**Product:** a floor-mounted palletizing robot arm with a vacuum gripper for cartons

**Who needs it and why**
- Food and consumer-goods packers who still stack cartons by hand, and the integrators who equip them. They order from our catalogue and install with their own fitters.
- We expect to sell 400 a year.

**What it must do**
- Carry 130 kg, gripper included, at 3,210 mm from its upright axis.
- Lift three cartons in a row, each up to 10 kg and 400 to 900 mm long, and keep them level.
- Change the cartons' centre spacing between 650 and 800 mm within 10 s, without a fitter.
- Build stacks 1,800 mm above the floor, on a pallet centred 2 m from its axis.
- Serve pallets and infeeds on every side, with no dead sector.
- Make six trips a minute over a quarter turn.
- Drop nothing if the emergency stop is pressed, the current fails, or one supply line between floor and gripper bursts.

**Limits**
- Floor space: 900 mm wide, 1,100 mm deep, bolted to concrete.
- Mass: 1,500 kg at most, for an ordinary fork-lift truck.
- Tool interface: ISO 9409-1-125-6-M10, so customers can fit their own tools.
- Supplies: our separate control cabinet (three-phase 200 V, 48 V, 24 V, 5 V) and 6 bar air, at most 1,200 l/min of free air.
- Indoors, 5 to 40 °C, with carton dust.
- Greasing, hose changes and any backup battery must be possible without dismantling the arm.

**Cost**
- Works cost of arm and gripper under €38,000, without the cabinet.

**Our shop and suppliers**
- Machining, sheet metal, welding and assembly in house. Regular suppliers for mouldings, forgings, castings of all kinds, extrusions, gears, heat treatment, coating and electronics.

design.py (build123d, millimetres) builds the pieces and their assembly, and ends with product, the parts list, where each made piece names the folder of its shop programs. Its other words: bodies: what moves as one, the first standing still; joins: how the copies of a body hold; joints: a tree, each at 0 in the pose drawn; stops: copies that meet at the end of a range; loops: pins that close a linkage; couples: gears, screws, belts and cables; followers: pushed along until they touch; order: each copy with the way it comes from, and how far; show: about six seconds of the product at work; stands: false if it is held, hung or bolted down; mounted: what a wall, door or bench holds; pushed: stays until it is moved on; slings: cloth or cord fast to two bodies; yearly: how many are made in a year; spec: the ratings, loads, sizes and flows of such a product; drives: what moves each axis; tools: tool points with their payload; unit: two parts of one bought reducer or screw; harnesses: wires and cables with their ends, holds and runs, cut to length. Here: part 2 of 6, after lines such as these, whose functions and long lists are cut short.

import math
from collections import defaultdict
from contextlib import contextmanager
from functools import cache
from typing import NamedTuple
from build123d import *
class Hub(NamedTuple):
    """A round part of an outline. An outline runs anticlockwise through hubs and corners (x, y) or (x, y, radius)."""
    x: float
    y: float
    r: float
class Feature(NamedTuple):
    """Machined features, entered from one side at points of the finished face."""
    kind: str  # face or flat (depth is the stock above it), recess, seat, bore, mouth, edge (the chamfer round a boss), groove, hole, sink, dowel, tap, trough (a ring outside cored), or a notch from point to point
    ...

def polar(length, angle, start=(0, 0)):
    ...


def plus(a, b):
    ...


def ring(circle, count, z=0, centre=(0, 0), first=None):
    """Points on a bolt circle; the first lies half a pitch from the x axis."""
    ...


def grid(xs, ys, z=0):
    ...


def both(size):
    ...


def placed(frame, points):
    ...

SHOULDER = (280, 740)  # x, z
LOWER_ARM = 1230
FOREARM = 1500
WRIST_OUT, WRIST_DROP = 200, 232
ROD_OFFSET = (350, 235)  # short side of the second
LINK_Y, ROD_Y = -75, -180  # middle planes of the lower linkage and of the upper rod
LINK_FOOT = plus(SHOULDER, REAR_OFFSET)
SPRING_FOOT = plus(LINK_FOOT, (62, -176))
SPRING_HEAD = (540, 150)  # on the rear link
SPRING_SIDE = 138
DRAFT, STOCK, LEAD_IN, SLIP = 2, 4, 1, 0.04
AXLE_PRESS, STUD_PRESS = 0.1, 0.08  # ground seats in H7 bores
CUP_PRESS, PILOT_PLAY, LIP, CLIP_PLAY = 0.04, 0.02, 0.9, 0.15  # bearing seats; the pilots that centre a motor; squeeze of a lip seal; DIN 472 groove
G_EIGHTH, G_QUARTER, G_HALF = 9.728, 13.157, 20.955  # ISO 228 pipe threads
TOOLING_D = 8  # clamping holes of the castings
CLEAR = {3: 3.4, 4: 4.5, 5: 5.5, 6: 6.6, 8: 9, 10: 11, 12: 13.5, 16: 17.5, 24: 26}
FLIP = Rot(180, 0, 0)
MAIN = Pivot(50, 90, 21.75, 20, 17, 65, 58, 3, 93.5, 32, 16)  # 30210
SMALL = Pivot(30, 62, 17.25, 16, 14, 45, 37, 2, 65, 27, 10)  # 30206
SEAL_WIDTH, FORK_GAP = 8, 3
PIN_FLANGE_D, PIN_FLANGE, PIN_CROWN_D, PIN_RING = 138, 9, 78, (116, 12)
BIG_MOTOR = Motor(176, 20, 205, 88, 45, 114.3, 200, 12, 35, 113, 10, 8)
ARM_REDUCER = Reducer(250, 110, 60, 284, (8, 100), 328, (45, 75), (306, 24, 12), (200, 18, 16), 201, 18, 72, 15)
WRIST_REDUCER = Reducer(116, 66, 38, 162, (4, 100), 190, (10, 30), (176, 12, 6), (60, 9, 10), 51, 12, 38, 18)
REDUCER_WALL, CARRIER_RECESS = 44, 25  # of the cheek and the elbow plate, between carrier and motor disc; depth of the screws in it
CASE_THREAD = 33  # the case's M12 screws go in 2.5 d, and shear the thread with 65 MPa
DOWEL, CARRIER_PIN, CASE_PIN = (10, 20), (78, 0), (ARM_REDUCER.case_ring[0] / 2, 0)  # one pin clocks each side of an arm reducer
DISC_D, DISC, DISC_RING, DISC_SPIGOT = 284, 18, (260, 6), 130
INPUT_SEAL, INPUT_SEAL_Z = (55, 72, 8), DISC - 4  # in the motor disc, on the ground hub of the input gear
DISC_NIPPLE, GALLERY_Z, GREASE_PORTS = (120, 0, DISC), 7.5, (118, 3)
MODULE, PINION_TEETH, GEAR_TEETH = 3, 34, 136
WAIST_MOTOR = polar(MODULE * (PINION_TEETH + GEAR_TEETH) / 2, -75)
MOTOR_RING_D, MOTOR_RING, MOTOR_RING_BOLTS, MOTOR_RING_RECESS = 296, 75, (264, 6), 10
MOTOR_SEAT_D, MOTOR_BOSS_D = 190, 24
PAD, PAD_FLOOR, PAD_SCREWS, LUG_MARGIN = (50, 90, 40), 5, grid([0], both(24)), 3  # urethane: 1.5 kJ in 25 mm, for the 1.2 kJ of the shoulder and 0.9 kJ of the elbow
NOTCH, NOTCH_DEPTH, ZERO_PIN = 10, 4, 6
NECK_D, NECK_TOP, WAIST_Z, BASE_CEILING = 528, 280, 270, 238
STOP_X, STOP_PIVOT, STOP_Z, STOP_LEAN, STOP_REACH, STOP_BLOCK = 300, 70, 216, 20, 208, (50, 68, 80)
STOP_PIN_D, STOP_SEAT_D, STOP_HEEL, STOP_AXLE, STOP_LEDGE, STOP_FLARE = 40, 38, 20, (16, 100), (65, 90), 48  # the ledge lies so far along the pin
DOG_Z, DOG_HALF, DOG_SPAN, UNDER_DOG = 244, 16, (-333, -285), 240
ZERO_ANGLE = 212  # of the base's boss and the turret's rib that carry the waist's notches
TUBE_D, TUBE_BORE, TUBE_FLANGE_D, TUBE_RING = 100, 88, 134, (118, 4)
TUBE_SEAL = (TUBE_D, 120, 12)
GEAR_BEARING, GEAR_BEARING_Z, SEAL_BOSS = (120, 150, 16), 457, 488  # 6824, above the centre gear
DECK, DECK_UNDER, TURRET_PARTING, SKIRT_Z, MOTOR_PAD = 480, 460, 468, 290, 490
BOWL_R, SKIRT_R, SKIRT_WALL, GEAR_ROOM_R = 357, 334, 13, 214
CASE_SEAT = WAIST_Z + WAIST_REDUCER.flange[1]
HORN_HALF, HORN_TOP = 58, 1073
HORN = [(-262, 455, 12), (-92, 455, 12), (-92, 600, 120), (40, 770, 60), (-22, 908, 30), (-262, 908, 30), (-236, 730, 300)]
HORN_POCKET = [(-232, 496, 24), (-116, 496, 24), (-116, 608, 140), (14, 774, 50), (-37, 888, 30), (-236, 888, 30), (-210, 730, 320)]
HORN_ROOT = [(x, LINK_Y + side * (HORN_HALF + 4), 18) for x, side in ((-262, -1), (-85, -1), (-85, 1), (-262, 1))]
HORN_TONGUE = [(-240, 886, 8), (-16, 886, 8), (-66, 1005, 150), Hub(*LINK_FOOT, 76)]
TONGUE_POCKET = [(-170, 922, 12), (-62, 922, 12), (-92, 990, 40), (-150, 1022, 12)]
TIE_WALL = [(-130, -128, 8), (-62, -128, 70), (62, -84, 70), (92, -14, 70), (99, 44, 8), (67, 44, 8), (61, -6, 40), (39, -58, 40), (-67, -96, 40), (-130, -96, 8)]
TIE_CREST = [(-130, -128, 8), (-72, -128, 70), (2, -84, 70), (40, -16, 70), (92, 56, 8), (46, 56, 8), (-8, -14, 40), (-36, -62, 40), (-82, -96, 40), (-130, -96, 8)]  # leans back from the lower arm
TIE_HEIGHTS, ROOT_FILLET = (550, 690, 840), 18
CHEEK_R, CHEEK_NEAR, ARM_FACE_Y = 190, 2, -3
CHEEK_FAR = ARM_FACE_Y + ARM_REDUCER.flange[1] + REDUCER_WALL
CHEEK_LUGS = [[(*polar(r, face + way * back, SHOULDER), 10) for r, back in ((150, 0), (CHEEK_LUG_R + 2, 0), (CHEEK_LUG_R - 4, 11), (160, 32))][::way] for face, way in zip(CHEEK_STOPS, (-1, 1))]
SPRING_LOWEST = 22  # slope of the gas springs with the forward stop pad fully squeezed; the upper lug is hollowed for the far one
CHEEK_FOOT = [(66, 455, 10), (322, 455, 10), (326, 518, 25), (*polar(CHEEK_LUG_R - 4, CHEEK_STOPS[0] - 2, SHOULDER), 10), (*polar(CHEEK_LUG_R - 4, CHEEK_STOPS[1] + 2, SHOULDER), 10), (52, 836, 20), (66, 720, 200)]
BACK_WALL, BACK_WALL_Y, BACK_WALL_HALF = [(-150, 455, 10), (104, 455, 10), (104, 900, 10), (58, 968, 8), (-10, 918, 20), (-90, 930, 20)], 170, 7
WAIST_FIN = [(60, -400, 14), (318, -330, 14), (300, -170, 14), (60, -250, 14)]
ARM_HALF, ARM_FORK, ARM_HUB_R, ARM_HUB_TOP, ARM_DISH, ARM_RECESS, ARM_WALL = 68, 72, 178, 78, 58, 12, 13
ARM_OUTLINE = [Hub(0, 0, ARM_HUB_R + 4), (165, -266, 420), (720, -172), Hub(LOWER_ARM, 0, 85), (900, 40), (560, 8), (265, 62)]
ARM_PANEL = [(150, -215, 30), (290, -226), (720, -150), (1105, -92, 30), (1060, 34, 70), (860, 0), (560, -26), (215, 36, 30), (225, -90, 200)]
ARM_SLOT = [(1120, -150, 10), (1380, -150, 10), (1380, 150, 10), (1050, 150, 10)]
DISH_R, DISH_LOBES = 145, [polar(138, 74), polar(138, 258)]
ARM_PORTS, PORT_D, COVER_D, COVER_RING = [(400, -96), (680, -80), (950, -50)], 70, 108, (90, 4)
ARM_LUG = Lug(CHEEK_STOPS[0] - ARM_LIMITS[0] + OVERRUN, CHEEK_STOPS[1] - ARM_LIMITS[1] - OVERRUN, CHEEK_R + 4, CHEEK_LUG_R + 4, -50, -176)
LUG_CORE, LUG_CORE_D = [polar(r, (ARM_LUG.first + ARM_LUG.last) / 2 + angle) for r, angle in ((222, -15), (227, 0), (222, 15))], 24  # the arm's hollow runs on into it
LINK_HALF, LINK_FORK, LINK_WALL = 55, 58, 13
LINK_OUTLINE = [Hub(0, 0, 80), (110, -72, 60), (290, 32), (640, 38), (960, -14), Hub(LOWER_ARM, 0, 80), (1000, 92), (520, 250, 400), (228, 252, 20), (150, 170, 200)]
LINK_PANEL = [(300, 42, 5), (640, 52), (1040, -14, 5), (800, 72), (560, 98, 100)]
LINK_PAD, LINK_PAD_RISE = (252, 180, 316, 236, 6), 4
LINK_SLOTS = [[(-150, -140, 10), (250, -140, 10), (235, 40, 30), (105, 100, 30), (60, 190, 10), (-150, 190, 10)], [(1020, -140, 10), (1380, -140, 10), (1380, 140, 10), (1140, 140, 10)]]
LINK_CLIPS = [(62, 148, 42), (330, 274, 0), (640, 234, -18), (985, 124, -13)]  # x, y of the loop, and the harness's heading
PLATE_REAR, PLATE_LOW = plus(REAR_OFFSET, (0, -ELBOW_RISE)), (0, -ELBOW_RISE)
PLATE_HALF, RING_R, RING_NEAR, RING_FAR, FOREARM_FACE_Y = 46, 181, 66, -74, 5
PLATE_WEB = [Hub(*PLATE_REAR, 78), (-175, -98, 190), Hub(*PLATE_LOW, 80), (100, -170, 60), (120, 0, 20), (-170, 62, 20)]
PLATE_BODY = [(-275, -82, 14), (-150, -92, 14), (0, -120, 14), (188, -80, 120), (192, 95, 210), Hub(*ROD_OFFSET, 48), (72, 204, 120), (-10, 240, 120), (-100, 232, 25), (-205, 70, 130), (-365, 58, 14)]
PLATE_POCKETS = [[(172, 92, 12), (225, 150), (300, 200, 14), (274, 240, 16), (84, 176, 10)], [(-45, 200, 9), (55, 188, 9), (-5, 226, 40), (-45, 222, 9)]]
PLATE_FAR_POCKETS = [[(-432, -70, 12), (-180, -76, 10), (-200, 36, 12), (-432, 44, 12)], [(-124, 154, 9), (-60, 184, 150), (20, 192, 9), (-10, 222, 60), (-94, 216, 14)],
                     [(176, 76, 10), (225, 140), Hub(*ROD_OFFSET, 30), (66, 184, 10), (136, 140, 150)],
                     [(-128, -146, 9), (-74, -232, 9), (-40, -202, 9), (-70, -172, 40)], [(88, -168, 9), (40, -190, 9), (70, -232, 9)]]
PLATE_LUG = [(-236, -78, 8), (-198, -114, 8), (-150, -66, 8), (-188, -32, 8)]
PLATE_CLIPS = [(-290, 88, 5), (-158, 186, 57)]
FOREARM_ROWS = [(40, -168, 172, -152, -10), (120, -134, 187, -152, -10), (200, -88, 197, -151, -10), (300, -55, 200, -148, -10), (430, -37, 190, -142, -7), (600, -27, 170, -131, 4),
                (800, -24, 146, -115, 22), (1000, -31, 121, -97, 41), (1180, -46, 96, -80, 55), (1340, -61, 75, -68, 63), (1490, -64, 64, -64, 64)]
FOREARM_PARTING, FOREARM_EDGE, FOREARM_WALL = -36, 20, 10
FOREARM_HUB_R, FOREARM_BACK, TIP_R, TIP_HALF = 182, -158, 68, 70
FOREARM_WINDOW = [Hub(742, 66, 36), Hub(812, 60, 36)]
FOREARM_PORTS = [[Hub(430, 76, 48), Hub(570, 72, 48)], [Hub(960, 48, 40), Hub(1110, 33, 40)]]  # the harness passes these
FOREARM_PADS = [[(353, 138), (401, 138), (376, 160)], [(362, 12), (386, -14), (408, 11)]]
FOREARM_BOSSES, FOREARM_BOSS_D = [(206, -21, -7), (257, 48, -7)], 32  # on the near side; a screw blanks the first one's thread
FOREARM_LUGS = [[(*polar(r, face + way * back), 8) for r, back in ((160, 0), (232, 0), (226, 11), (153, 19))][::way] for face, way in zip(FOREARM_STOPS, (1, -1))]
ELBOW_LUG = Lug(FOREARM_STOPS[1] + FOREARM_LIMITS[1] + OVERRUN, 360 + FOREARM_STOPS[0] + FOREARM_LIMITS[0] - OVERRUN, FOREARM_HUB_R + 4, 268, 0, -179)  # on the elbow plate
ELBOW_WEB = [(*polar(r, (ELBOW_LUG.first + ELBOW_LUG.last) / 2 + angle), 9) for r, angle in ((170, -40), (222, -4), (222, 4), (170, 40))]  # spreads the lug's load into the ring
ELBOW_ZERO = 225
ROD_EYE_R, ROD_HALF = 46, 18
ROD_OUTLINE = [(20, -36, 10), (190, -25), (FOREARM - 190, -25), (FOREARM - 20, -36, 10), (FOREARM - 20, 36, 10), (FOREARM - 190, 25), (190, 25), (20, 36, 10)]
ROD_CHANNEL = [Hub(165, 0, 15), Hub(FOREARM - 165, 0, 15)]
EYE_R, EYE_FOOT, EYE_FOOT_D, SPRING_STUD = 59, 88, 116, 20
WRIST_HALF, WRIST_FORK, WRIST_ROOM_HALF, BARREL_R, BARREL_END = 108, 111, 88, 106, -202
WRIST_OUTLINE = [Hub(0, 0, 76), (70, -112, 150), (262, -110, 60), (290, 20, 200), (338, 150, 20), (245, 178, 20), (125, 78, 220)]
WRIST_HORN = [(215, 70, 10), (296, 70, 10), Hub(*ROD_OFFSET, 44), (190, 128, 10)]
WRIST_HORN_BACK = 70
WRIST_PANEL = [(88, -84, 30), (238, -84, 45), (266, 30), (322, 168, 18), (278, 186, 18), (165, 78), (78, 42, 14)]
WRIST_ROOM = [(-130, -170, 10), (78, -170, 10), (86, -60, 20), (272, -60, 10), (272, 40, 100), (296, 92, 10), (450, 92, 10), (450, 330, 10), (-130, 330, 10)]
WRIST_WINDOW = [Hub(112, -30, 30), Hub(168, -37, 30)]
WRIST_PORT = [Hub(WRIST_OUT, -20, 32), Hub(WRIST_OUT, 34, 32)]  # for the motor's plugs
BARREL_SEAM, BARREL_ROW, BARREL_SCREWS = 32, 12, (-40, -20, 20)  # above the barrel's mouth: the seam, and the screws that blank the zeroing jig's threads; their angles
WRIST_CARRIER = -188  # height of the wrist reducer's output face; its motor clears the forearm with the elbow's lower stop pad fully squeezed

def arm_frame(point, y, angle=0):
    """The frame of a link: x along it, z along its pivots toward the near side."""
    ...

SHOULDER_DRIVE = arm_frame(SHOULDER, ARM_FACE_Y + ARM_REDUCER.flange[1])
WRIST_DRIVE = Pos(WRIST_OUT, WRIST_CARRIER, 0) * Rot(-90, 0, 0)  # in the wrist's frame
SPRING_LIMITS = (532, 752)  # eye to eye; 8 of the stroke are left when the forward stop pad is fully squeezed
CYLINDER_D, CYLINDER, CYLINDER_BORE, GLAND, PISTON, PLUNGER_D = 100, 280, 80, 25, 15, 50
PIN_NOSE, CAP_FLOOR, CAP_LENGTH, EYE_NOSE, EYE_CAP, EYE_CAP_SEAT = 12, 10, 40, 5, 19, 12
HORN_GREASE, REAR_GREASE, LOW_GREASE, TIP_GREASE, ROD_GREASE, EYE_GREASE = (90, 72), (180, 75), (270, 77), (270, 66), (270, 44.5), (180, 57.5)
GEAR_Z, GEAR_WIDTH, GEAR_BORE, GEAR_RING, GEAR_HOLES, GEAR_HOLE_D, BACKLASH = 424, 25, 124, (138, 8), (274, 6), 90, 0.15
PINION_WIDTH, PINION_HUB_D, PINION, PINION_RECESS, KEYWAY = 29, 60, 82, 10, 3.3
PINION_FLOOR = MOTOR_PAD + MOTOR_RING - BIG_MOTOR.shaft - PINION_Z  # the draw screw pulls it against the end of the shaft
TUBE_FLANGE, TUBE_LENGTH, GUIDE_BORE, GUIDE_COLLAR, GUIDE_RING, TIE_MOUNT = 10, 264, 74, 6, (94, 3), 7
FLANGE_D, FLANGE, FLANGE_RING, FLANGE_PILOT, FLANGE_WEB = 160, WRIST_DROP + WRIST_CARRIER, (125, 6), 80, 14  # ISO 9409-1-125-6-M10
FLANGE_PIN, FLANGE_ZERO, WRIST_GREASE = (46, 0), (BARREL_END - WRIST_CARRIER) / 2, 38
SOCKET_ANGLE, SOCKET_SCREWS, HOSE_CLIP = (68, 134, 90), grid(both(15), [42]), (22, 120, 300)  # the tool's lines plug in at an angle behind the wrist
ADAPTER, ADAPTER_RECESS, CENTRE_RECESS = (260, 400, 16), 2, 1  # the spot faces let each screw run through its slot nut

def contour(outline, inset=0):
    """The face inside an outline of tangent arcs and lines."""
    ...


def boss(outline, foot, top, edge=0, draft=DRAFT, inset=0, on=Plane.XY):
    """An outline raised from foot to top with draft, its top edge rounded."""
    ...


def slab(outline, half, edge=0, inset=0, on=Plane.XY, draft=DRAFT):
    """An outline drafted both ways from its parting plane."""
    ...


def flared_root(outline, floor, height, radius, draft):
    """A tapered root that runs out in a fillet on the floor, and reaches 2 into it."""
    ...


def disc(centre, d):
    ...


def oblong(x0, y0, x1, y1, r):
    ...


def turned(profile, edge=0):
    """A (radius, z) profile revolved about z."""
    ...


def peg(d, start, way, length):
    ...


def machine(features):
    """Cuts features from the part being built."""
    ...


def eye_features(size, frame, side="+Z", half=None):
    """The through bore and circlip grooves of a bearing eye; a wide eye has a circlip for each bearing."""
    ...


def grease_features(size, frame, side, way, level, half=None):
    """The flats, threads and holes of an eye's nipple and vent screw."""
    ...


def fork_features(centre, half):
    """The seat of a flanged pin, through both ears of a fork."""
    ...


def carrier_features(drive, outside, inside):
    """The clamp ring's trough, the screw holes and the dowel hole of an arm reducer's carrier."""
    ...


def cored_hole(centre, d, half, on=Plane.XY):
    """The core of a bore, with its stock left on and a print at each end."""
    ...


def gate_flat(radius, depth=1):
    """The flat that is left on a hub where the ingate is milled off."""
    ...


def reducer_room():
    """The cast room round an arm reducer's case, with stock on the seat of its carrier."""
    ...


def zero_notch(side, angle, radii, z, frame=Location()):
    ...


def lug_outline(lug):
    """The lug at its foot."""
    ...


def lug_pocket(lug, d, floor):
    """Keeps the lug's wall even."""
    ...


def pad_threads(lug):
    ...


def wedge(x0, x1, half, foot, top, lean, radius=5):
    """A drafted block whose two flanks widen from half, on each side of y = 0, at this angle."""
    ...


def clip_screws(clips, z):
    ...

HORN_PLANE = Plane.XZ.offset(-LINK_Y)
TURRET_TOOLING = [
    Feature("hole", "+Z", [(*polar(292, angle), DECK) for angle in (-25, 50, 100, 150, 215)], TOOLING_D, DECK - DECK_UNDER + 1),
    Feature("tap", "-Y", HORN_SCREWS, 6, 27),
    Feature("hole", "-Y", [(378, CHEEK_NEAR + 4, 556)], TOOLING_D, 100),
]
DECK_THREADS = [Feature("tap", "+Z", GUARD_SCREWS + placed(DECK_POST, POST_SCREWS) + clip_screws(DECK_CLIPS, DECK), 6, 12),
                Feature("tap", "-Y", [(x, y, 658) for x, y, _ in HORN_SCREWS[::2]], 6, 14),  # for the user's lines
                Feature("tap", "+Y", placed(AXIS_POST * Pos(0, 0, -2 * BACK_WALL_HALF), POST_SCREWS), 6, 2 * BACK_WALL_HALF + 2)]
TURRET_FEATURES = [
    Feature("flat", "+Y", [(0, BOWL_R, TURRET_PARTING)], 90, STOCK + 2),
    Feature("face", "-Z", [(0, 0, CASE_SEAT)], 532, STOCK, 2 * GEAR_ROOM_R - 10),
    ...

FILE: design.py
def turret_bowl():
    """The deck with its skirt, the ring for the reducer, the housing of the waist pinion and the stop dog."""
    seat = CASE_SEAT - STOCK
    with BuildPart() as bowl:
        add(turned([(0, SKIRT_Z), (SKIRT_R, SKIRT_Z), (BOWL_R - 3, 410), (BOWL_R, TURRET_PARTING), (0, TURRET_PARTING)]))
        add(boss(disc((0, 0), 2 * BOWL_R), TURRET_PARTING, DECK, 8))
        for at, d in ((WAIST_MOTOR, MOTOR_SEAT_D), *((p, MOTOR_BOSS_D) for p in ring(*MOTOR_RING_BOLTS, centre=WAIST_MOTOR))):
            add(boss(disc(at, d), DECK - 1, MOTOR_PAD + STOCK))
        for top, edge in ((MOTOR_PAD - 2, 0), (400, 8)):
            add(boss(disc(WAIST_MOTOR, MOTOR_RING_D + 6), TURRET_PARTING, top, edge))
        add(boss(disc(WAIST_MOTOR, 268), 420, 368, 24, 6))
        add(boss(disc(polar(274, -73), 170), 400, SKIRT_Z + 2, 20, 3))
        add(boss(disc(polar(BOWL_R - 48, ZERO_ANGLE), 92), TURRET_PARTING, SKIRT_Z - 7, 4, 1.2))
        add(slab(WAIST_FIN, 11, 5, on=Plane.XY.offset(TURRET_PARTING)))
        add(slab(oblong(-33, BOWL_R - 16, 33, BOWL_R + 3, 2), 10.5, on=Plane.XY.offset(TURRET_PARTING)))  # pad of the ingate
        add(turned([(0, 270), (SKIRT_R - SKIRT_WALL, 270), (SKIRT_R - SKIRT_WALL - 4, DECK_UNDER), (264, DECK_UNDER), (261, seat), (0, seat)], 3), mode=Mode.SUBTRACT)
        add(boss(disc(WAIST_MOTOR, 258), TURRET_PARTING, 402, 8))
        add(boss(disc((0, 0), GEAR_BEARING[1] + 14), DECK - 1, SEAL_BOSS, 4))
        add(wedge(*DOG_SPAN, DOG_HALF, DOG_Z, NECK_TOP, STOP_LEAN))
        add(wedge(DOG_SPAN[0] - 1.5, DOG_SPAN[1] + 1.5, DOG_HALF + 18, NECK_TOP, TURRET_PARTING, DRAFT))
        add(boss(oblong(DOG_SPAN[1] - 10, -34, -250, 34, 10), TURRET_PARTING, CASE_SEAT + 5, 4))
        add(boss(disc((0, 0), 2 * GEAR_ROOM_R + 5), seat - 1, DECK_UNDER, 3, 1.2), mode=Mode.SUBTRACT)
    return bowl.part


def tie_wall():
    with BuildPart() as wall:
        for outline, z in zip((TIE_WALL, TIE_WALL, TIE_CREST), TIE_HEIGHTS):
            with BuildSketch(Plane.XY.offset(z)):
                add(contour(outline))
        loft(ruled=True)
        fillet(wall.faces().sort_by(Axis.Z)[0].edges(), 5)
    return wall.part


def turret_top():
    """What stands on the deck: the horn of the rear link, the cheek of the shoulder with its two stop lugs, and the wall between them."""
    cheek_half = (CHEEK_FAR - 2 - CHEEK_NEAR) / 2
    foot_plane = Plane.XZ.offset(-CHEEK_NEAR - 32)
    drive = Plane(SHOULDER_DRIVE)
    with BuildPart() as top:
        add(slab(HORN, HORN_HALF, 9, on=HORN_PLANE))
        add(flared_root(HORN_ROOT, DECK, 80, ROOT_FILLET, 9))
        add(tie_wall())
        add(boss(HORN_POCKET, -HORN_HALF - 3, HORN_HALF - 22, 10, on=HORN_PLANE), mode=Mode.SUBTRACT)
        add(slab(HORN_TONGUE, MAIN.half, 6, on=HORN_PLANE))
        add(boss(TONGUE_POCKET, -MAIN.half - 1, 12, 6, on=HORN_PLANE), mode=Mode.SUBTRACT)
        add([boss(disc(SPRING_FOOT, 110), HORN_HALF - 10, end, on=HORN_PLANE) for end in (HORN_HALF + 2 + STOCK, -HORN_HALF)])
        add(cored_hole(LINK_FOOT, MAIN.outside, MAIN.half, HORN_PLANE), mode=Mode.SUBTRACT)
        add(cored_hole(SPRING_FOOT, MAIN.land, HORN_HALF, HORN_PLANE), mode=Mode.SUBTRACT)
        add(slab(disc(SHOULDER, 2 * CHEEK_R), cheek_half, 8, on=Plane.XZ.offset(-CHEEK_NEAR - cheek_half)))
        add(slab(CHEEK_FOOT, 26, 6, on=foot_plane))
        add([slab(lug, PAD[1] / 2 + 4, 6, on=Plane.XZ.offset(-CHEEK_NEAR - PAD[1] / 2 - 8)) for lug in CHEEK_LUGS])
        add(slab(BACK_WALL, BACK_WALL_HALF, 4, on=Plane.XZ.offset(-BACK_WALL_Y)))
        add(slab(oblong(50, 455, BACK_WALL_Y + 2, 850, 10), 8, 4, on=Plane.YZ.offset(92)))
        add(slab([(50, 455, 10), (210, 455, 10), (90, 565, 10), (50, 565, 10)], 11, 4, on=Plane.YZ.offset(SHOULDER[0] - 20)))  # gusset
        add(boss(disc((0, 0), DISC_D + 12), 0, -REDUCER_WALL - STOCK, on=drive))
        add(SHOULDER_DRIVE * reducer_room(), mode=Mode.SUBTRACT)
        add(boss(disc((0, 0), DISC_SPIGOT - 2 * STOCK), -REDUCER_WALL - 16, 20, on=drive), mode=Mode.SUBTRACT)
        add(boss(oblong(112, 496, 300, 536, 14), 27, -6, 6, on=foot_plane), mode=Mode.SUBTRACT)
        add(arm_frame(SPRING_FOOT, LINK_Y + SPRING_SIDE, SPRING_LOWEST) * peg(CYLINDER_D + 2, (0, 0, 0), (1, 0, 0), SPRING_LIMITS[0]), mode=Mode.SUBTRACT)
        split(bisect_by=Plane.XY.offset(TURRET_PARTING + 2))
        split(bisect_by=Plane.XY.offset(HORN_TOP), keep=Keep.BOTTOM)  # flat to stand on the fixture
    return top.part


@cache
def turret_blank():
    return turret_bowl() + turret_top()


def turret_cores():
    """The pinion's room and the way of the cable tube."""
    with BuildPart() as room:
        add(boss(disc(WAIST_MOTOR, 232), DECK_UNDER + 4, 418, 8))
        add(boss(disc(WAIST_MOTOR, DISC_SPIGOT - 2 * STOCK), DECK_UNDER, MOTOR_PAD + 50))
    return [room.part, cored_hole((0, 0), TUBE_SEAL[1], 10, Plane.XY.offset(TURRET_PARTING))]


def make_turret():
    with BuildPart() as turret:
        add(turret_blank())
        add(turret_cores(), mode=Mode.SUBTRACT)
        machine(TURRET_TOOLING + DECK_THREADS + TURRET_FEATURES)
    return turret.part


ARM_SEAT = LINK_Y - ARM_FACE_Y
ARM_FLOOR = ARM_HALF - ARM_RECESS
ARM_DRAINS = grid(both(116), [0], ARM_DISH)  # the lower one is opened
ARM_TOOLING = [Feature("hole", "+Z", ARM_DRAINS, TOOLING_D, 21), Feature("hole", "+Z", [(1126, -10, ARM_HALF)], TOOLING_D, 2 * ARM_HALF + 1)]
ARM_THREADS = [Feature("tap", "+Z", ARM_DRAINS, G_QUARTER, 21), *pad_threads(ARM_LUG)]
ARM_FEATURES = [
    *fork_features((LOWER_ARM, 0), ARM_FORK),
    Feature("edge", "+Z", [(LOWER_ARM, 0, ARM_FORK)], PIN_FLANGE_D + 8.5, LEAD_IN),
    gate_flat(ARM_OUTLINE[0].r),
    Feature("face", "-Z", [(0, 0, ARM_SEAT)], 2 * ARM_HUB_R + 4, STOCK, 266),
    Feature("seat", "-Z", [(0, 0, ARM_SEAT)], ARM_REDUCER.case_d, 27, 270),
    Feature("tap", "-Z", ring(*ARM_REDUCER.case_ring[:2], ARM_SEAT), 12, CASE_THREAD),
    Feature("dowel", "-Z", [(*CASE_PIN, ARM_SEAT)], DOWEL[0], DOWEL[1] / 2),
    zero_notch("-Z", -90, (170, 200), ARM_SEAT),
    Feature("tap", "-Z", [p for at in ARM_PORTS for p in ring(*COVER_RING, -ARM_FLOOR, at)], 6, ARM_WALL + 2),
]


def lower_arm_blank():
    with BuildPart() as dish:
        add(boss(disc((0, 0), 2 * DISH_R + 4), ARM_HUB_TOP + 1, ARM_DISH, 8, 10))
        for at in DISH_LOBES:
            add(boss(disc(at, 84), ARM_DISH - 1, ARM_HUB_TOP + 2, draft=12), mode=Mode.SUBTRACT)
        add(boss(disc((0, 0), 66), ARM_DISH - 1, ARM_HUB_TOP - 4, 6, 10), mode=Mode.SUBTRACT)
    with BuildPart() as arm:
        add(slab(ARM_OUTLINE, ARM_HALF, 14))
        for side in both(1):
            add(boss(ARM_PANEL, side * (ARM_HALF + 1), side * ARM_FLOOR, 6, 25), mode=Mode.SUBTRACT)
        add(boss(disc((0, 0), 2 * ARM_HUB_R), 30, ARM_HUB_TOP, 6))
        add(boss(disc((0, 0), 2 * ARM_HUB_R), -30, ARM_SEAT - STOCK))
        add(boss(disc((LOWER_ARM, 0), PIN_FLANGE_D + 10), 50, ARM_FORK + STOCK))
        add(boss(lug_outline(ARM_LUG), ARM_LUG.foot, -ARM_HALF - 2, 1, inset=-22))
        add(boss(lug_outline(ARM_LUG), ARM_LUG.foot, ARM_LUG.top, 3))
        add(dish.part, mode=Mode.SUBTRACT)
    return arm.part


def grease_room(mouth, floor):
    """The core of the hub that takes an arm reducer, with its print."""
    rim = disc((0, 0), ARM_REDUCER.case_d - 2 * STOCK)
    return boss(rim, mouth, floor, 14) + boss(rim, mouth, mouth + math.copysign(50, mouth - floor))


def lower_arm_cores():
    with BuildPart() as room:
        add(slab(ARM_OUTLINE, ARM_FLOOR - ARM_WALL, 8, ARM_WALL + 5))
        for x, d in ((0, 2 * ARM_HUB_R - 16), (LOWER_ARM, 200)):
            add(peg(d, (x, 0, -ARM_HALF), (0, 0, 1), 2 * ARM_HALF), mode=Mode.SUBTRACT)
        add(peg(2 * ARM_HUB_R + 60, (-45, 20, -ARM_HALF), (0, 0, 1), 2 * ARM_HALF), mode=Mode.SUBTRACT)
        for at in ARM_PORTS:
            add(boss(disc(at, PORT_D), -30, -ARM_HALF - 50))
        for ends in zip(LUG_CORE, LUG_CORE[1:]):
            add(boss([Hub(*at, LUG_CORE_D / 2) for at in ends], -30, ARM_LUG.top + ARM_WALL, 4, 1))
        add(slab(ARM_SLOT, MAIN.half + FORK_GAP, 4))
        add(cored_hole((LOWER_ARM, 0), MAIN.land, ARM_FORK))
    return [room.part, grease_room(ARM_SEAT - STOCK, ARM_DISH - 18)]


def make_lower_arm():
    with BuildPart() as arm:
        add(lower_arm_blank())
        add(lower_arm_cores(), mode=Mode.SUBTRACT)
        machine(ARM_TOOLING + ARM_FEATURES + ARM_THREADS)
    return arm.part


LINK_BRACKET_SCREWS = [(176, 164, LINK_HALF), (232, 222, LINK_HALF)]
LINK_TOOLING = [Feature("hole", "+Z", [(250, 130, LINK_HALF), (1050, 30, LINK_HALF)], TOOLING_D, 2 * LINK_HALF + 1)]
LINK_GATE = (330, 250, 0)
LINK_FEATURES = [
    Feature("flat", "+Y", [LINK_GATE], 340, 2 + STOCK + 2),
    *fork_features((LOWER_ARM, 0), LINK_FORK),
    *[Feature(f.kind, "-Z", placed(FLIP, f.points), *f[3:]) for f in fork_features((0, 0), LINK_FORK)],
    *(Feature("edge", side, [centre], PIN_FLANGE_D + 7, LEAD_IN) for side, centre in (("+Z", (LOWER_ARM, 0, LINK_FORK)), ("-Z", (0, 0, -LINK_FORK)))),
    Feature("face", "+Z", [(*SPRING_HEAD, HORN_HALF + 2)], 150, STOCK, 50),
    Feature("bore", "+Z", [(*SPRING_HEAD, HORN_HALF + 2)], MAIN.land, 2 * HORN_HALF + 4, 50),
    Feature("tap", "+Z", clip_screws(LINK_CLIPS, LINK_HALF) + LINK_BRACKET_SCREWS, 6, LINK_WALL + 2),
]


def rear_link_blank():
    with BuildPart() as link:
        add(slab(LINK_OUTLINE, LINK_HALF, 11))
        for side, end in ((1, LOWER_ARM), (-1, 0)):
            add(boss(LINK_PANEL, side * (LINK_HALF + 1), side * (LINK_HALF - 5), draft=30), mode=Mode.SUBTRACT)
            add(boss(disc((end, 0), PIN_FLANGE_D + 8), side * 42, side * (LINK_FORK + STOCK)))
            add(boss(disc(SPRING_HEAD, 160), side * 46, side * (HORN_HALF + 2) + STOCK * (side > 0), draft=35))
        add(boss(oblong(*LINK_PAD), LINK_HALF - 1, LINK_HALF + LINK_PAD_RISE, 1.5, 15))
    return link.part


def rear_link_cores():
    with BuildPart() as room:
        add(slab(LINK_OUTLINE, LINK_HALF - LINK_WALL, 5, LINK_WALL - 2))
        for centre, d in (((0, 0), 190), ((LOWER_ARM, 0), 190), (SPRING_HEAD, 104)):
            add(peg(d, (*centre, -LINK_HALF), (0, 0, 1), 2 * LINK_HALF), mode=Mode.SUBTRACT)
        for slot, end in zip(LINK_SLOTS, (0, LOWER_ARM)):
            add(slab(slot, MAIN.half + FORK_GAP, 4))
            add(cored_hole((end, 0), MAIN.land, LINK_FORK))
    return [room.part, cored_hole(SPRING_HEAD, MAIN.land, LINK_FORK + 6)]


def make_rear_link():
    with BuildPart() as link:
        add(rear_link_blank())
        add(rear_link_cores(), mode=Mode.SUBTRACT)
        machine(LINK_TOOLING + LINK_FEATURES)
    return link.part


PLATE_SEAT = LINK_Y - FOREARM_FACE_Y + ARM_REDUCER.flange[1]
PLATE_DISC = PLATE_SEAT + REDUCER_WALL
STUD_FACE_Y = ROD_Y + SMALL.half + FORK_GAP
STUD_D, STUD_DEPTH = 40, 50
PLATE_TOOLING = [Feature("hole", "+Z", [(-400, -20, MAIN.half), (200, 150, 22)], TOOLING_D, 40)]
PLATE_GATE = plus(PLATE_REAR, (-PLATE_WEB[0].r, 0))
PLATE_FEATURES = [
    Feature("flat", "-X", [(PLATE_GATE[0] + 2, PLATE_GATE[1], 0)], 90, 2 + STOCK + 2),
    *eye_features(MAIN, Pos(*PLATE_REAR)),
    *grease_features(MAIN, Pos(*PLATE_REAR), "-X", *REAR_GREASE),
    *eye_features(MAIN, Pos(*PLATE_LOW)),
    *grease_features(MAIN, Pos(*PLATE_LOW), "-Y", *LOW_GREASE),
    Feature("recess", "+Z", [(0, 0, RING_NEAR)], DISC_D + 6, RING_NEAR - PLATE_DISC, 110),
    Feature("mouth", "+Z", [(0, 0, PLATE_DISC)], DISC_SPIGOT, LEAD_IN),
    Feature("tap", "+Z", ring(*DISC_RING, PLATE_DISC), 8, 20),
    Feature("face", "+Z", [(*ROD_OFFSET, LINK_Y - STUD_FACE_Y)], 96, STOCK),
    Feature("seat", "+Z", [(*ROD_OFFSET, LINK_Y - STUD_FACE_Y)], STUD_D, STUD_DEPTH + 2),
    Feature("tap", "+Z", clip_screws(PLATE_CLIPS, PLATE_HALF), 6, 15),
    Feature("face", "-Z", [(0, 0, PLATE_SEAT - 6)], 290, STOCK, 110),
    Feature("seat", "-Z", [(0, 0, PLATE_SEAT - 6)], ARM_REDUCER.carrier_d, 6, 110),
    Feature("bore", "-Z", [(0, 0, PLATE_SEAT)], DISC_SPIGOT, REDUCER_WALL, 110),
    *carrier_features(Pos(0, 0, PLATE_SEAT) * FLIP, "+Z", "-Z"),
    zero_notch("-Z", ELBOW_ZERO, (163, 187), RING_FAR),
]
PLATE_THREADS = pad_threads(ELBOW_LUG)


def elbow_plate_blank():
    with BuildPart() as plate:
        add(slab(PLATE_WEB, MAIN.half, 8))
        add(slab(PLATE_BODY, PLATE_HALF, 9))
        add(boss(PLATE_POCKETS[0], PLATE_HALF + 1, 22, 4, 8), mode=Mode.SUBTRACT)
        add(boss(PLATE_POCKETS[1], PLATE_HALF + 1, 38, draft=15), mode=Mode.SUBTRACT)
        add([boss(PLATE_LUG, 0, top, 4) for top in (PLATE_HALF + 12, -20)])
        add(boss([(x, y, 16) for x, y, _ in PLATE_LUG], PLATE_HALF + 13, 22, 3, inset=10), mode=Mode.SUBTRACT)
        for pocket in PLATE_FAR_POCKETS:
            add(boss(pocket, -PLATE_HALF - 1, -1, 5), mode=Mode.SUBTRACT)
        add(boss(disc((0, 0), 2 * RING_R), 0, RING_NEAR, 12))
        add(boss(disc((0, 0), 2 * RING_R), 0, RING_FAR, 2, 1.2))
        add(boss(ELBOW_WEB, ELBOW_LUG.foot, RING_FAR + 3, 2))
        add(boss(lug_outline(ELBOW_LUG), ELBOW_LUG.foot, ELBOW_LUG.top, 3))
        add(lug_pocket(ELBOW_LUG, 36, -PLATE_HALF / 2), mode=Mode.SUBTRACT)
        add(boss(disc(ROD_OFFSET, 88), 20, LINK_Y - STUD_FACE_Y + STOCK))
        add(boss(disc(ROD_OFFSET, STUD_D - 6), LINK_Y - STUD_FACE_Y + STOCK, LINK_Y - STUD_FACE_Y - STUD_DEPTH + 1, 4), mode=Mode.SUBTRACT)
        add(boss(disc((0, 0), DISC_D - 2), RING_NEAR + 1, PLATE_DISC + STOCK, 3), mode=Mode.SUBTRACT)
        add(Pos(0, 0, PLATE_SEAT) * FLIP * reducer_room(), mode=Mode.SUBTRACT)
    return plate.part


def elbow_plate_cores():
    return [cored_hole(PLATE_REAR, MAIN.outside, MAIN.half), cored_hole(PLATE_LOW, MAIN.outside, MAIN.half), cored_hole((0, 0), DISC_SPIGOT, 50)]


def make_elbow_plate():
    with BuildPart() as plate:
        add(elbow_plate_blank())
        add(elbow_plate_cores(), mode=Mode.SUBTRACT)
        machine(PLATE_TOOLING + PLATE_FEATURES + PLATE_THREADS)
    return plate.part


FOREARM_SEAT = -FOREARM_FACE_Y
FOREARM_CLIPS = [(110, 70, 0, FOREARM_BACK), (320, 76, 0, FOREARM_BACK), (777, 88, 0, -72), (1215, 50, 0, -100)]  # x, y, heading, height of the pad; the third is inside, behind the window
FOREARM_CLIP_SCREWS = [clip_screws([clip[:3]], clip[3])[0] for clip in FOREARM_CLIPS]
FOREARM_DRAIN = (0, -105, FOREARM_BACK)
FOREARM_THREADS = [Feature("tap", "-Z", [FOREARM_DRAIN], G_QUARTER, 19), Feature("tap", "+Z", grid([684], (46, 90), 11), 8, 15), Feature("tap", "+Z", FOREARM_BOSSES[:1], 8, 18),
                   Feature("tap", "+Z", FOREARM_CLIP_SCREWS[2:3], 6, 11)]
FOREARM_TOOLING = [Feature("hole", "-Z", [FOREARM_DRAIN], TOOLING_D, 19),
                   Feature("hole", "+Z", grid([1378], (-13, 31), TIP_HALF - 5), TOOLING_D, 2 * TIP_HALF - 5)]
FOREARM_FEATURES = [
    Feature("flat", "-X", [(1 - FOREARM_HUB_R, 0, FOREARM_PARTING)], 70, 1 + STOCK + 2),
    Feature("face", "+Z", [(0, 0, FOREARM_SEAT)], 2 * FOREARM_HUB_R + 4, STOCK, 266),
    Feature("seat", "+Z", [(0, 0, FOREARM_SEAT)], ARM_REDUCER.case_d, 27, 270),
    Feature("edge", "+Z", [(0, 0, FOREARM_SEAT)], 2 * FOREARM_HUB_R - 2, LEAD_IN),
    Feature("tap", "+Z", ring(*ARM_REDUCER.case_ring[:2], FOREARM_SEAT), 12, CASE_THREAD),
    Feature("dowel", "+Z", [(*CASE_PIN, FOREARM_SEAT)], DOWEL[0], DOWEL[1] / 2),
    Feature("tap", "+Z", [(*p, FOREARM_SEAT) for pad in FOREARM_PADS for p in pad], 10, 18),  # for the user's valves
    *eye_features(MAIN, Pos(FOREARM, 0), half=TIP_HALF),
    *grease_features(MAIN, Pos(FOREARM, 0), "-Y", *TIP_GREASE, TIP_HALF),
    Feature("tap", "-Z", FOREARM_CLIP_SCREWS[:2] + FOREARM_CLIP_SCREWS[3:], 6, 11),
    zero_notch("+Z", ELBOW_ZERO, (170, 188), FOREARM_SEAT),
]


def port_frame(port):
    """The middle of a port in the forearm's sloping far wall."""
    x, y = ((a + b) / 2 for a, b in zip(port[0][:2], port[1][:2]))
    before, after = next(pair for pair in zip(FOREARM_ROWS, FOREARM_ROWS[1:]) if pair[1][0] > x)
    slope = (after[3] - before[3]) / (after[0] - before[0])
    along = Vector(port[1].x - port[0].x, port[1].y - port[0].y, slope * (port[1].x - port[0].x))
    return Plane((x, y, before[3] + slope * (x - before[0]) + FOREARM_WALL / 2), along, (-slope, 0, 1)).location


def forearm_beam(wall):
    """The forearm's skin, or with a wall the room inside it, lofted through rounded sections."""
    lean = math.tan(math.radians(DRAFT))
    with BuildPart() as beam:
        for x, low, high, far, near in FOREARM_ROWS:
            low, high, far, near = low + wall, high - wall, far + wall, near - wall
            rise, fall = lean * (near - FOREARM_PARTING), lean * (FOREARM_PARTING - far)
            with BuildSketch(Plane.YZ.offset(x)) as section:
                Polygon((low, FOREARM_PARTING), (low + fall, far), (high - fall, far), (high, FOREARM_PARTING), (high - rise, near), (low + rise, near), align=None)
                fillet([v for v in section.vertices() if abs(v.Y - FOREARM_PARTING) > 1], FOREARM_EDGE - wall)
        loft()
    return beam.part


def forearm_blank():
    with BuildPart() as arm:
        add(forearm_beam(0))
        add(boss(disc((0, 0), 2 * FOREARM_HUB_R), FOREARM_PARTING, FOREARM_SEAT + STOCK) + boss(disc((0, 0), 2 * FOREARM_HUB_R), FOREARM_PARTING, FOREARM_BACK, 14))
        add(boss(disc((FOREARM, 0), 2 * TIP_R + 4), FOREARM_PARTING, TIP_HALF, 3) + boss(disc((FOREARM, 0), 2 * TIP_R + 4), FOREARM_PARTING, -TIP_HALF, 3))
        add([boss(lug, FOREARM_PARTING, top, 4) for lug in FOREARM_LUGS for top in (FOREARM_SEAT - 6, FOREARM_SEAT - 6 - PAD[1])])
        add([boss(disc(at, FOREARM_BOSS_D), at[2] - 6, at[2], 1, 15) for at in FOREARM_BOSSES])
        for pad in FOREARM_PADS:
            add(boss([Hub(*p, 19) for p in pad], -17, FOREARM_SEAT, 2, 15))
        for screw, foot in zip(FOREARM_CLIP_SCREWS[1::2], (-140, -64)):
            add(boss(disc(screw, 40), foot, screw[2], 3, 8))
    return arm.part


def forearm_cores():
    with BuildPart() as room:
        add(forearm_beam(FOREARM_WALL))
        for x, d in ((-30, 2 * FOREARM_HUB_R + 34), (FOREARM, 2 * TIP_R)):
            add(peg(d, (x, 0, -200), (0, 0, 1), 400), mode=Mode.SUBTRACT)
        add(boss(disc(FOREARM_CLIP_SCREWS[2], 30), -114, FOREARM_CLIP_SCREWS[2][2], 2, 5), mode=Mode.SUBTRACT)
        add(boss(FOREARM_WINDOW, -20, 70))
        for port in FOREARM_PORTS:
            add(boss(port, port_frame(port).position.Z + 2 * FOREARM_WALL, -185))
    with BuildPart() as hub:
        add(grease_room(FOREARM_SEAT + STOCK, FOREARM_BACK + 16))
        add(boss(disc(FOREARM_CLIP_SCREWS[0], 24), FOREARM_BACK, FOREARM_BACK + 22, 2, 5), mode=Mode.SUBTRACT)  # keeps the first clip's thread out of the grease
    return [room.part, hub.part, cored_hole((FOREARM, 0), MAIN.outside, TIP_HALF)]


def make_forearm():
    with BuildPart() as arm:
        add(forearm_blank())
        add(forearm_cores(), mode=Mode.SUBTRACT)
        machine(FOREARM_TOOLING + FOREARM_FEATURES + FOREARM_THREADS)
    return arm.part


ROD_TOOLING = [Feature("hole", "+Z", grid((70, FOREARM - 70), both(16), ROD_HALF), TOOLING_D - 2, 2 * ROD_HALF + 1)]
ROD_FACES = grid((0, FOREARM), [0], -SMALL.half)
ROD_FEATURES = [*eye_features(SMALL, Pos(0, 0)), *eye_features(SMALL, Pos(FOREARM, 0)), gate_flat(ROD_EYE_R, 2),
                *grease_features(SMALL, Pos(0, 0), "-Y", *ROD_GREASE), *grease_features(SMALL, Pos(FOREARM, 0), "-Y", *ROD_GREASE),
                Feature("face", "-Z", ROD_FACES, 2 * ROD_EYE_R + 4, STOCK, 30), Feature("edge", "-Z", ROD_FACES, 2 * ROD_EYE_R - 2, LEAD_IN)]

def upper_rod_blank():
    with BuildPart() as rod:
        add(slab(ROD_OUTLINE, ROD_HALF, 8))
        add(boss(ROD_CHANNEL, -ROD_HALF - 1, -1, 5), mode=Mode.SUBTRACT)
        for x in (0, FOREARM):
            add(boss(disc((x, 0), 2 * ROD_EYE_R), 0, SMALL.half, 3) + boss(disc((x, 0), 2 * ROD_EYE_R), 0, -SMALL.half - STOCK))
    return rod.part


def upper_rod_cores():
    return [cored_hole((x, 0), SMALL.outside, SMALL.half) for x in (0, FOREARM)]


def make_upper_rod():
    with BuildPart() as rod:
        add(upper_rod_blank())
        add(upper_rod_cores(), mode=Mode.SUBTRACT)
        machine(ROD_TOOLING + ROD_FEATURES)
    return rod.part


EYE_FEATURES = [*eye_features(MAIN, Pos(0, 0)), *grease_features(MAIN, Pos(0, 0), "-X", *EYE_GREASE), Feature("face", "+X", [(EYE_FOOT, 0, 0)], EYE_FOOT_D + 6, STOCK + 1), Feature("tap", "+X", [(EYE_FOOT, 0, 0)], SPRING_STUD, 24)]


def spring_eye_blank():
    foot = EYE_FOOT_D / 2
    with BuildPart() as eye:
        add(slab([Hub(0, 0, EYE_R), (EYE_FOOT - 6, -44, 8), (EYE_FOOT - 6, 44, 8)], MAIN.half, 4))
        add(Rot(0, 90, 0) * turned([(0, 52), (28, 54), (foot, EYE_FOOT - 16), (foot, EYE_FOOT + 2 * STOCK), (0, EYE_FOOT + 2 * STOCK)]))
        add(slab(oblong(-EYE_FOOT, -EYE_FOOT, EYE_FOOT + STOCK + 1, EYE_FOOT, 5), foot + 1), mode=Mode.INTERSECT)
    return eye.part


def spring_eye_cores():
    return [cored_hole((0, 0), MAIN.outside, MAIN.half)]


def make_spring_eye():
    with BuildPart() as eye:
        add(spring_eye_blank())
        add(spring_eye_cores(), mode=Mode.SUBTRACT)
        machine(EYE_FEATURES)
    return eye.part


WRIST_SEAT = WRIST_REDUCER.flange[1]  # in the drive's frame
WRIST_MOUTH = BARREL_END - WRIST_CARRIER
BARREL = WRIST_DRIVE * Pos(0, 0, WRIST_MOUTH)  # z = 0 on the barrel's mouth
WRIST_FLOOR = WRIST_HALF - 6  # of the sunk panel
WRIST_NIPPLE = (WRIST_OUT, WRIST_CARRIER + WRIST_GREASE, -BARREL_R)
WRIST_CLIPS, SOCKET_SEAT = [(110, -25, 35), (268, -35, -30)], Pos(222, 116, -WRIST_HALF) * Rot(0, 180, 90)
WRIST_TOOLING = [
    Feature("hole", "+Z", [(232, 128, WRIST_HALF), (96, 30, WRIST_HALF)], TOOLING_D, 2 * WRIST_HALF + 1),
    Feature("hole", "-Y", [(104, -111, z) for z in both(74)], TOOLING_D, 62),
]
WRIST_FEATURES = [
    *fork_features((0, 0), WRIST_FORK),
    Feature("mouth", "-Z", [(0, 0, -WRIST_HALF)], MAIN.land, LEAD_IN),
    Feature("face", "+Z", [(*ROD_OFFSET, -STUD_FACE_Y)], 90, STOCK),
    Feature("seat", "+Z", [(*ROD_OFFSET, -STUD_FACE_Y)], STUD_D, STUD_DEPTH + 2),
    Feature("face", "-Y", placed(WRIST_DRIVE, [(0, 0, WRIST_MOUTH)]), 2 * BARREL_R + 8, STOCK + 1, 140),
    Feature("recess", "-Y", placed(WRIST_DRIVE, [(0, 0, WRIST_MOUTH)]), WRIST_REDUCER.flange_d + 2, WRIST_SEAT - WRIST_MOUTH, 140),
    Feature("seat", "-Y", placed(WRIST_DRIVE, [(0, 0, WRIST_SEAT)]), WRIST_REDUCER.case_d, 23, 140),
    Feature("mouth", "-Y", placed(WRIST_DRIVE, [(0, 0, WRIST_MOUTH)]), WRIST_REDUCER.flange_d + 2, LEAD_IN),
    Feature("edge", "-Y", placed(WRIST_DRIVE, [(0, 0, WRIST_MOUTH)]), 2 * BARREL_R, LEAD_IN),
    Feature("edge", "+Z", [(0, 0, WRIST_FORK)], PIN_FLANGE_D + 3, LEAD_IN),
    Feature("edge", "+Z", [(*ROD_OFFSET, -STUD_FACE_Y)], 76, LEAD_IN),
    Feature("tap", "-Z", clip_screws(WRIST_CLIPS, -WRIST_HALF) + placed(SOCKET_SEAT, SOCKET_SCREWS), 6, 14),
]
BARREL_SEATS = [Pos(WRIST_OUT, BARREL_END + BARREL_ROW) * Rot(0, angle, 0) * Pos(0, 0, BARREL_R) for angle in BARREL_SCREWS]
WRIST_THREADS = [
    *(Feature("tap", tuple(Plane(seat).z_dir), [tuple(seat.position)], 6, 12) for seat in BARREL_SEATS),
    Feature("dowel", "+Z", [(WRIST_OUT, WRIST_CARRIER + FLANGE_ZERO, BARREL_R)], ZERO_PIN, 14),
    Feature("tap", "-Z", [WRIST_NIPPLE], 6, 28),
    *(Feature("mouth", side, [(x, y, z) for x, y, _ in WRIST_TOOLING[0].points], TOOLING_D, LEAD_IN) for side, z in (("+Z", WRIST_FLOOR), ("-Z", -WRIST_HALF))),
    Feature("tap", "-Y", placed(WRIST_DRIVE, ring(*WRIST_REDUCER.case_ring[:2], WRIST_SEAT)), 6, 17),
]


def wrist_body_blank():
    seam = [(BARREL_R, BARREL_SEAM - 2), (BARREL_R - 1.5, BARREL_SEAM), (BARREL_R, BARREL_SEAM + 2)]
    with BuildPart() as wrist:
        add(slab(WRIST_OUTLINE, WRIST_HALF, 8))
        add(boss(WRIST_HORN, WRIST_HORN_BACK - 4, WRIST_HALF, 8))
        add(boss(WRIST_PANEL, WRIST_HALF + 1, WRIST_FLOOR, draft=30), mode=Mode.SUBTRACT)
        add(BARREL * turned([(0, -STOCK - 2), (BARREL_R, 1 - STOCK), *seam, (BARREL_R, 104), (100, 114), (100, 182), (80, 227), (0, 230)]))
        add(boss(disc((0, 0), PIN_FLANGE_D + 4), 92, WRIST_FORK + STOCK))
        add(boss(disc(ROD_OFFSET, 80), 96, STOCK - STUD_FACE_Y))
        add(boss(disc(ROD_OFFSET, STUD_D - 6), STOCK - STUD_FACE_Y, 1 - STUD_FACE_Y - STUD_DEPTH, 4), mode=Mode.SUBTRACT)
    return wrist.part


def wrist_body_cores():
    seat = WRIST_SEAT - WRIST_MOUTH
    with BuildPart() as room:
        add(slab(WRIST_ROOM, WRIST_ROOM_HALF, 5))
        for side in both(1):
            add(boss(disc((0, 0), 130), side * (WRIST_ROOM_HALF + 1), side * (TIP_HALF + FORK_GAP), 3, 15), mode=Mode.SUBTRACT)
        add(boss(WRIST_HORN, WRIST_ROOM_HALF + 1, WRIST_HORN_BACK, 5, inset=2), mode=Mode.SUBTRACT)
        add(cored_hole((0, 0), MAIN.land, WRIST_FORK))
        add(boss(WRIST_WINDOW, 60, WRIST_HALF + 30))
        add(boss(WRIST_PORT, -60, -WRIST_HALF - 30))
        add(BARREL * turned([(0, -50), (92, -48), (92, seat - STOCK), (77, seat - STOCK), (77, seat + 16), (83, seat + 24), (83, 154), (0, 154)]))
    return [room.part]


def make_wrist_body():
    with BuildPart() as wrist:
        add(wrist_body_blank())
        add(wrist_body_cores(), mode=Mode.SUBTRACT)
        machine(WRIST_TOOLING + WRIST_FEATURES + WRIST_THREADS)
    return wrist.part


# ================================================================ turned pieces: (diameter, up to z) along the outside, from z0
class Shaft(NamedTuple):
    start: float
    outside: list
    inside: list = []
    mouth: float = LEAD_IN / 2


def stepped(start, steps, edge):
    """The (radius, z) line of stepped diameters; edge is the lead-in on each corner that stands out, negative in a bore."""
    line = []
    for k, (d, end) in enumerate(steps):
        r = d / 2
        first, last = (not 0 <= n < len(steps) or (d - steps[n][0]) / edge > 3 for n in (k - 1, k + 1))
        line += [(r - edge, start), (r, start + abs(edge))] if first else [(r, start + 2 * (abs(d - steps[k - 1][0]) < 1))]
        line += [(r, end - abs(edge)), (r - edge, end)] if last else [(r, end)]
        start = end
    return line


def shaft_body(shaft, features=()):
    outside = stepped(shaft.start, shaft.outside, LEAD_IN)
    inside = stepped(shaft.start, shaft.inside, -shaft.mouth) if shaft.inside else [(0, shaft.start), (0, outside[-1][1])]
    with BuildPart() as body:
        add(turned(outside + inside[::-1]))
        machine(features)
    return body.part


def cone_back(size, half=None):
    """From the middle of an eye to the back of an inner ring."""
    return (half or size.half) - size.half + size.clip / 2 + size.width


def pin_shaft(fork, eye=None):
    back = cone_back(MAIN, eye)
    return Shaft(-back - PIN_NOSE, [(MAIN.bore, back), (MAIN.land - SLIP, fork), (PIN_FLANGE_D, fork + PIN_FLANGE), (PIN_CROWN_D, fork + PIN_FLANGE + 2)])


def pin_features(shaft):
    top = shaft.outside[2][1]
    return [Feature("tap", "-Z", [(0, 0, shaft.start)], MAIN.screw, 24), Feature("hole", "+Z", ring(*PIN_RING, top), CLEAR[6], PIN_FLANGE + 1), Feature("recess", "+Z", ring(*PIN_RING, top), 11, 5)]


LINK_PIN, ARM_PIN, WRIST_PIN = pin_shaft(LINK_FORK), pin_shaft(ARM_FORK), pin_shaft(WRIST_FORK, TIP_HALF)
PIN_CAP = Shaft(0, [(MAIN.land - SLIP, CAP_LENGTH)], [(MAIN.bore + 0.1, PIN_NOSE + 1), (CLEAR[16], PIN_NOSE + 1 + CAP_FLOOR), (26, CAP_LENGTH)])
SPRING_CAP, ROD_CAP = (Shaft(0, [(size.land - SLIP, EYE_CAP)], [(size.bore + SLIP, EYE_NOSE + 1), (CLEAR[10], EYE_CAP_SEAT), (18, EYE_CAP)]) for size in (MAIN, SMALL))
AXLE_END, AXLE_SEAT = SPRING_SIDE + cone_back(MAIN) + EYE_NOSE, HORN_HALF + 2
AXLE = Shaft(-AXLE_END, [(MAIN.bore, cone_back(MAIN) - SPRING_SIDE), (MAIN.land - SLIP, -AXLE_SEAT), (MAIN.land + AXLE_PRESS, AXLE_SEAT), (74, AXLE_SEAT + 8),
                         (MAIN.land - SLIP, SPRING_SIDE - cone_back(MAIN)), (MAIN.bore, AXLE_END)])
AXLE_FEATURES = [Feature("tap", "+Z", [(0, 0, AXLE_END)], 10, 22), Feature("tap", "-Z", [(0, 0, -AXLE_END)], 10, 22)]
STUD = Shaft(ROD_Y - STUD_FACE_Y - STUD_DEPTH, [(STUD_D + STUD_PRESS, ROD_Y - STUD_FACE_Y), (SMALL.land - SLIP, -cone_back(SMALL)), (SMALL.bore, cone_back(SMALL) + EYE_NOSE)])
STUD_FEATURES = [Feature("tap", "+Z", [(0, 0, STUD.outside[-1][1])], 10, 22)]
TUBE = Shaft(-TUBE_FLANGE, [(TUBE_FLANGE_D, 0), (TUBE_D - SLIP, TUBE_LENGTH - TUBE_FLANGE)], [(TUBE_BORE, TUBE_LENGTH - TUBE_FLANGE)])
TUBE_FEATURES = [Feature("hole", "-Z", ring(*TUBE_RING, -TUBE_FLANGE), CLEAR[6], TUBE_FLANGE + 1),
                 *(Feature("tap", side, ring(*GUIDE_RING, z - TUBE_FLANGE), 3, 7) for side, z in (("-Z", 0), ("+Z", TUBE_LENGTH)))]
CABLE_GUIDE = Shaft(-16, [(TUBE_BORE - 0.6, 0), (TUBE_D + 4, GUIDE_COLLAR)], [(GUIDE_BORE, GUIDE_COLLAR)], 4)
GUIDE_FEATURES = [Feature("hole", "+Z", ring(*GUIDE_RING, GUIDE_COLLAR), CLEAR[3], GUIDE_COLLAR + 1)]
MOTOR_DISC = Shaft(-8, [(DISC_SPIGOT - PILOT_PLAY, 0), (DISC_D, DISC)], [(INPUT_SEAL[1] - 8, INPUT_SEAL_Z - INPUT_SEAL[2]), (INPUT_SEAL[1], INPUT_SEAL_Z), (BIG_MOTOR.pilot, DISC)])
MOTOR_SPACER = Shaft(MOTOR_DISC.start, [MOTOR_DISC.outside[0], (MOTOR_RING_D, MOTOR_RING)], [(BIG_MOTOR.pilot, MOTOR_RING)])
GALLERY_MOUTH = (DISC_D / 2, 0, GALLERY_Z)
DISC_FEATURES = [Feature("hole", "+Z", ring(*DISC_RING, DISC), CLEAR[8], DISC + 1), Feature("tap", "+Z", ring(BIG_MOTOR.circle, 4, DISC), 12, DISC + 4),
                 Feature("sink", "+X", [GALLERY_MOUTH], 8, (DISC_D - GREASE_PORTS[0]) / 2 + 3), Feature("sink", "-Z", [(GREASE_PORTS[0] / 2, 0, MOTOR_DISC.start)], 6, GALLERY_Z - MOTOR_DISC.start),
                 Feature("tap", "+X", [GALLERY_MOUTH], G_EIGHTH, 10), Feature("tap", "+Z", [DISC_NIPPLE], 6, 9)]
SPACER_FEATURES = [Feature("hole", "+Z", ring(*MOTOR_RING_BOLTS, MOTOR_RING), CLEAR[10], MOTOR_RING + 1), Feature("tap", "+Z", ring(BIG_MOTOR.circle, 4, MOTOR_RING), 12, 24),
                   Feature("recess", "+Z", ring(*MOTOR_RING_BOLTS, MOTOR_RING), 18, MOTOR_RING_RECESS)]
TOOL_FLANGE = Shaft(-FLANGE, [(FLANGE_D, 0), (WRIST_REDUCER.bore - SLIP, 4)])
FLANGE_DOWEL, FLANGE_DRAIN = (FLANGE_RING[0] / 2, 0, -FLANGE), (0, 0, -FLANGE_WEB)
FLANGE_BORE = [Feature("seat", "-Z", [(0, 0, -FLANGE)], FLANGE_PILOT, FLANGE - FLANGE_WEB)]
FLANGE_FEATURES = [Feature("hole", "+Z", ring(*WRIST_REDUCER.carrier_ring[:2]), CLEAR[10], FLANGE_WEB + 1), Feature("tap", "+Z", [(0, 0, 4)], G_QUARTER, FLANGE_WEB + 7),
                   Feature("dowel", "+Z", [(*FLANGE_PIN, 0)], DOWEL[0], DOWEL[1] / 2), Feature("tap", "-Z", ring(*FLANGE_RING, -FLANGE), 10, 23),
                   Feature("dowel", "-Z", [FLANGE_DOWEL], DOWEL[0], 12), Feature("dowel", "-Y", [(0, -FLANGE_D / 2, FLANGE_ZERO)], ZERO_PIN, 12)]
PILOT_RING = Shaft(-ADAPTER[2], [(FLANGE_PILOT + STUD_PRESS, -2), (FLANGE_PILOT - SLIP, 7)], [(FLANGE_PILOT - 16, 7)])
PINION_BLANK = Shaft(0, [(MODULE * (PINION_TEETH + 2), PINION_WIDTH), (PINION_HUB_D, PINION)])
PINION_BORE = [Feature("seat", "+Z", [(0, 0, PINION)], BIG_MOTOR.shaft_d, PINION - PINION_FLOOR), Feature("recess", "-Z", [(0, 0, 0)], 15, PINION_RECESS)]  # H7 on the h6 shaft
KEYWAY_END = PINION_FLOOR + 7  # the keyway runs out in a cross hole
PINION_FEATURES = [Feature("hole", "-Z", [(0, 0, 0)], CLEAR[BIG_MOTOR.draw], PINION_FLOOR + 1), Feature("hole", "+X", [(PINION_HUB_D / 2, 0, KEYWAY_END)], 12, 16)]
STOP_PIN = Shaft(-STOP_HEEL, [(STOP_PIN_D, STOP_REACH - STOP_BLOCK[2]), (STOP_SEAT_D, STOP_REACH - 3)])
STOP_PIN_FEATURES = [Feature("hole", "+X", [(STOP_PIN_D / 2, 0, 0)], STOP_AXLE[0] + 0.25, STOP_PIN_D + 1)]
GEAR_FEATURES = [Feature("bore", "+Z", [(0, 0, GEAR_WIDTH)], GEAR_BORE, GEAR_WIDTH, GEAR_BORE - 4), Feature("hole", "+Z", ring(*GEAR_RING, GEAR_WIDTH), CLEAR[6], GEAR_WIDTH + 1)]


def make_link_pin():
    return shaft_body(LINK_PIN, pin_features(LINK_PIN))


def make_arm_pin():
    return shaft_body(ARM_PIN, pin_features(ARM_PIN))


def make_wrist_pin():
    return shaft_body(WRIST_PIN, pin_features(WRIST_PIN))


def make_pin_cap():
    return shaft_body(PIN_CAP)


def make_spring_cap():
    return shaft_body(SPRING_CAP)


def make_rod_cap():
    return shaft_body(ROD_CAP)


def make_spring_axle():
    return shaft_body(AXLE, AXLE_FEATURES)


def make_rod_stud():
    return shaft_body(STUD, STUD_FEATURES)


def spacer(size, half=None):
    """Diameters and ends of the tube between two inner rings. A loading mandrel centres it until the pin pushes that out.

    The length is nominal: each one is ground 0.03 under the gap measured in its own eye, before the seals go in.
    """
    return size.abutment, size.bore + 1, *both(cone_back(size, half) - size.cone)


def make_pivot_spacer():
    return sleeve(*spacer(MAIN))


def make_wrist_spacer():
    return sleeve(*spacer(MAIN, TIP_HALF))


def make_rod_spacer():
    return sleeve(*spacer(SMALL))


def make_cable_tube():
    return shaft_body(TUBE, TUBE_FEATURES)


def make_cable_guide():
    return shaft_body(CABLE_GUIDE, GUIDE_FEATURES)


def make_motor_disc():
    return shaft_body(MOTOR_DISC, DISC_FEATURES)


def make_motor_ring():
    return shaft_body(MOTOR_SPACER, SPACER_FEATURES)


def make_tool_flange():
    return shaft_body(TOOL_FLANGE, FLANGE_BORE + FLANGE_FEATURES)


def make_pilot_ring():
    return shaft_body(PILOT_RING)


def make_stop_pin():
    return shaft_body(STOP_PIN, STOP_PIN_FEATURES)
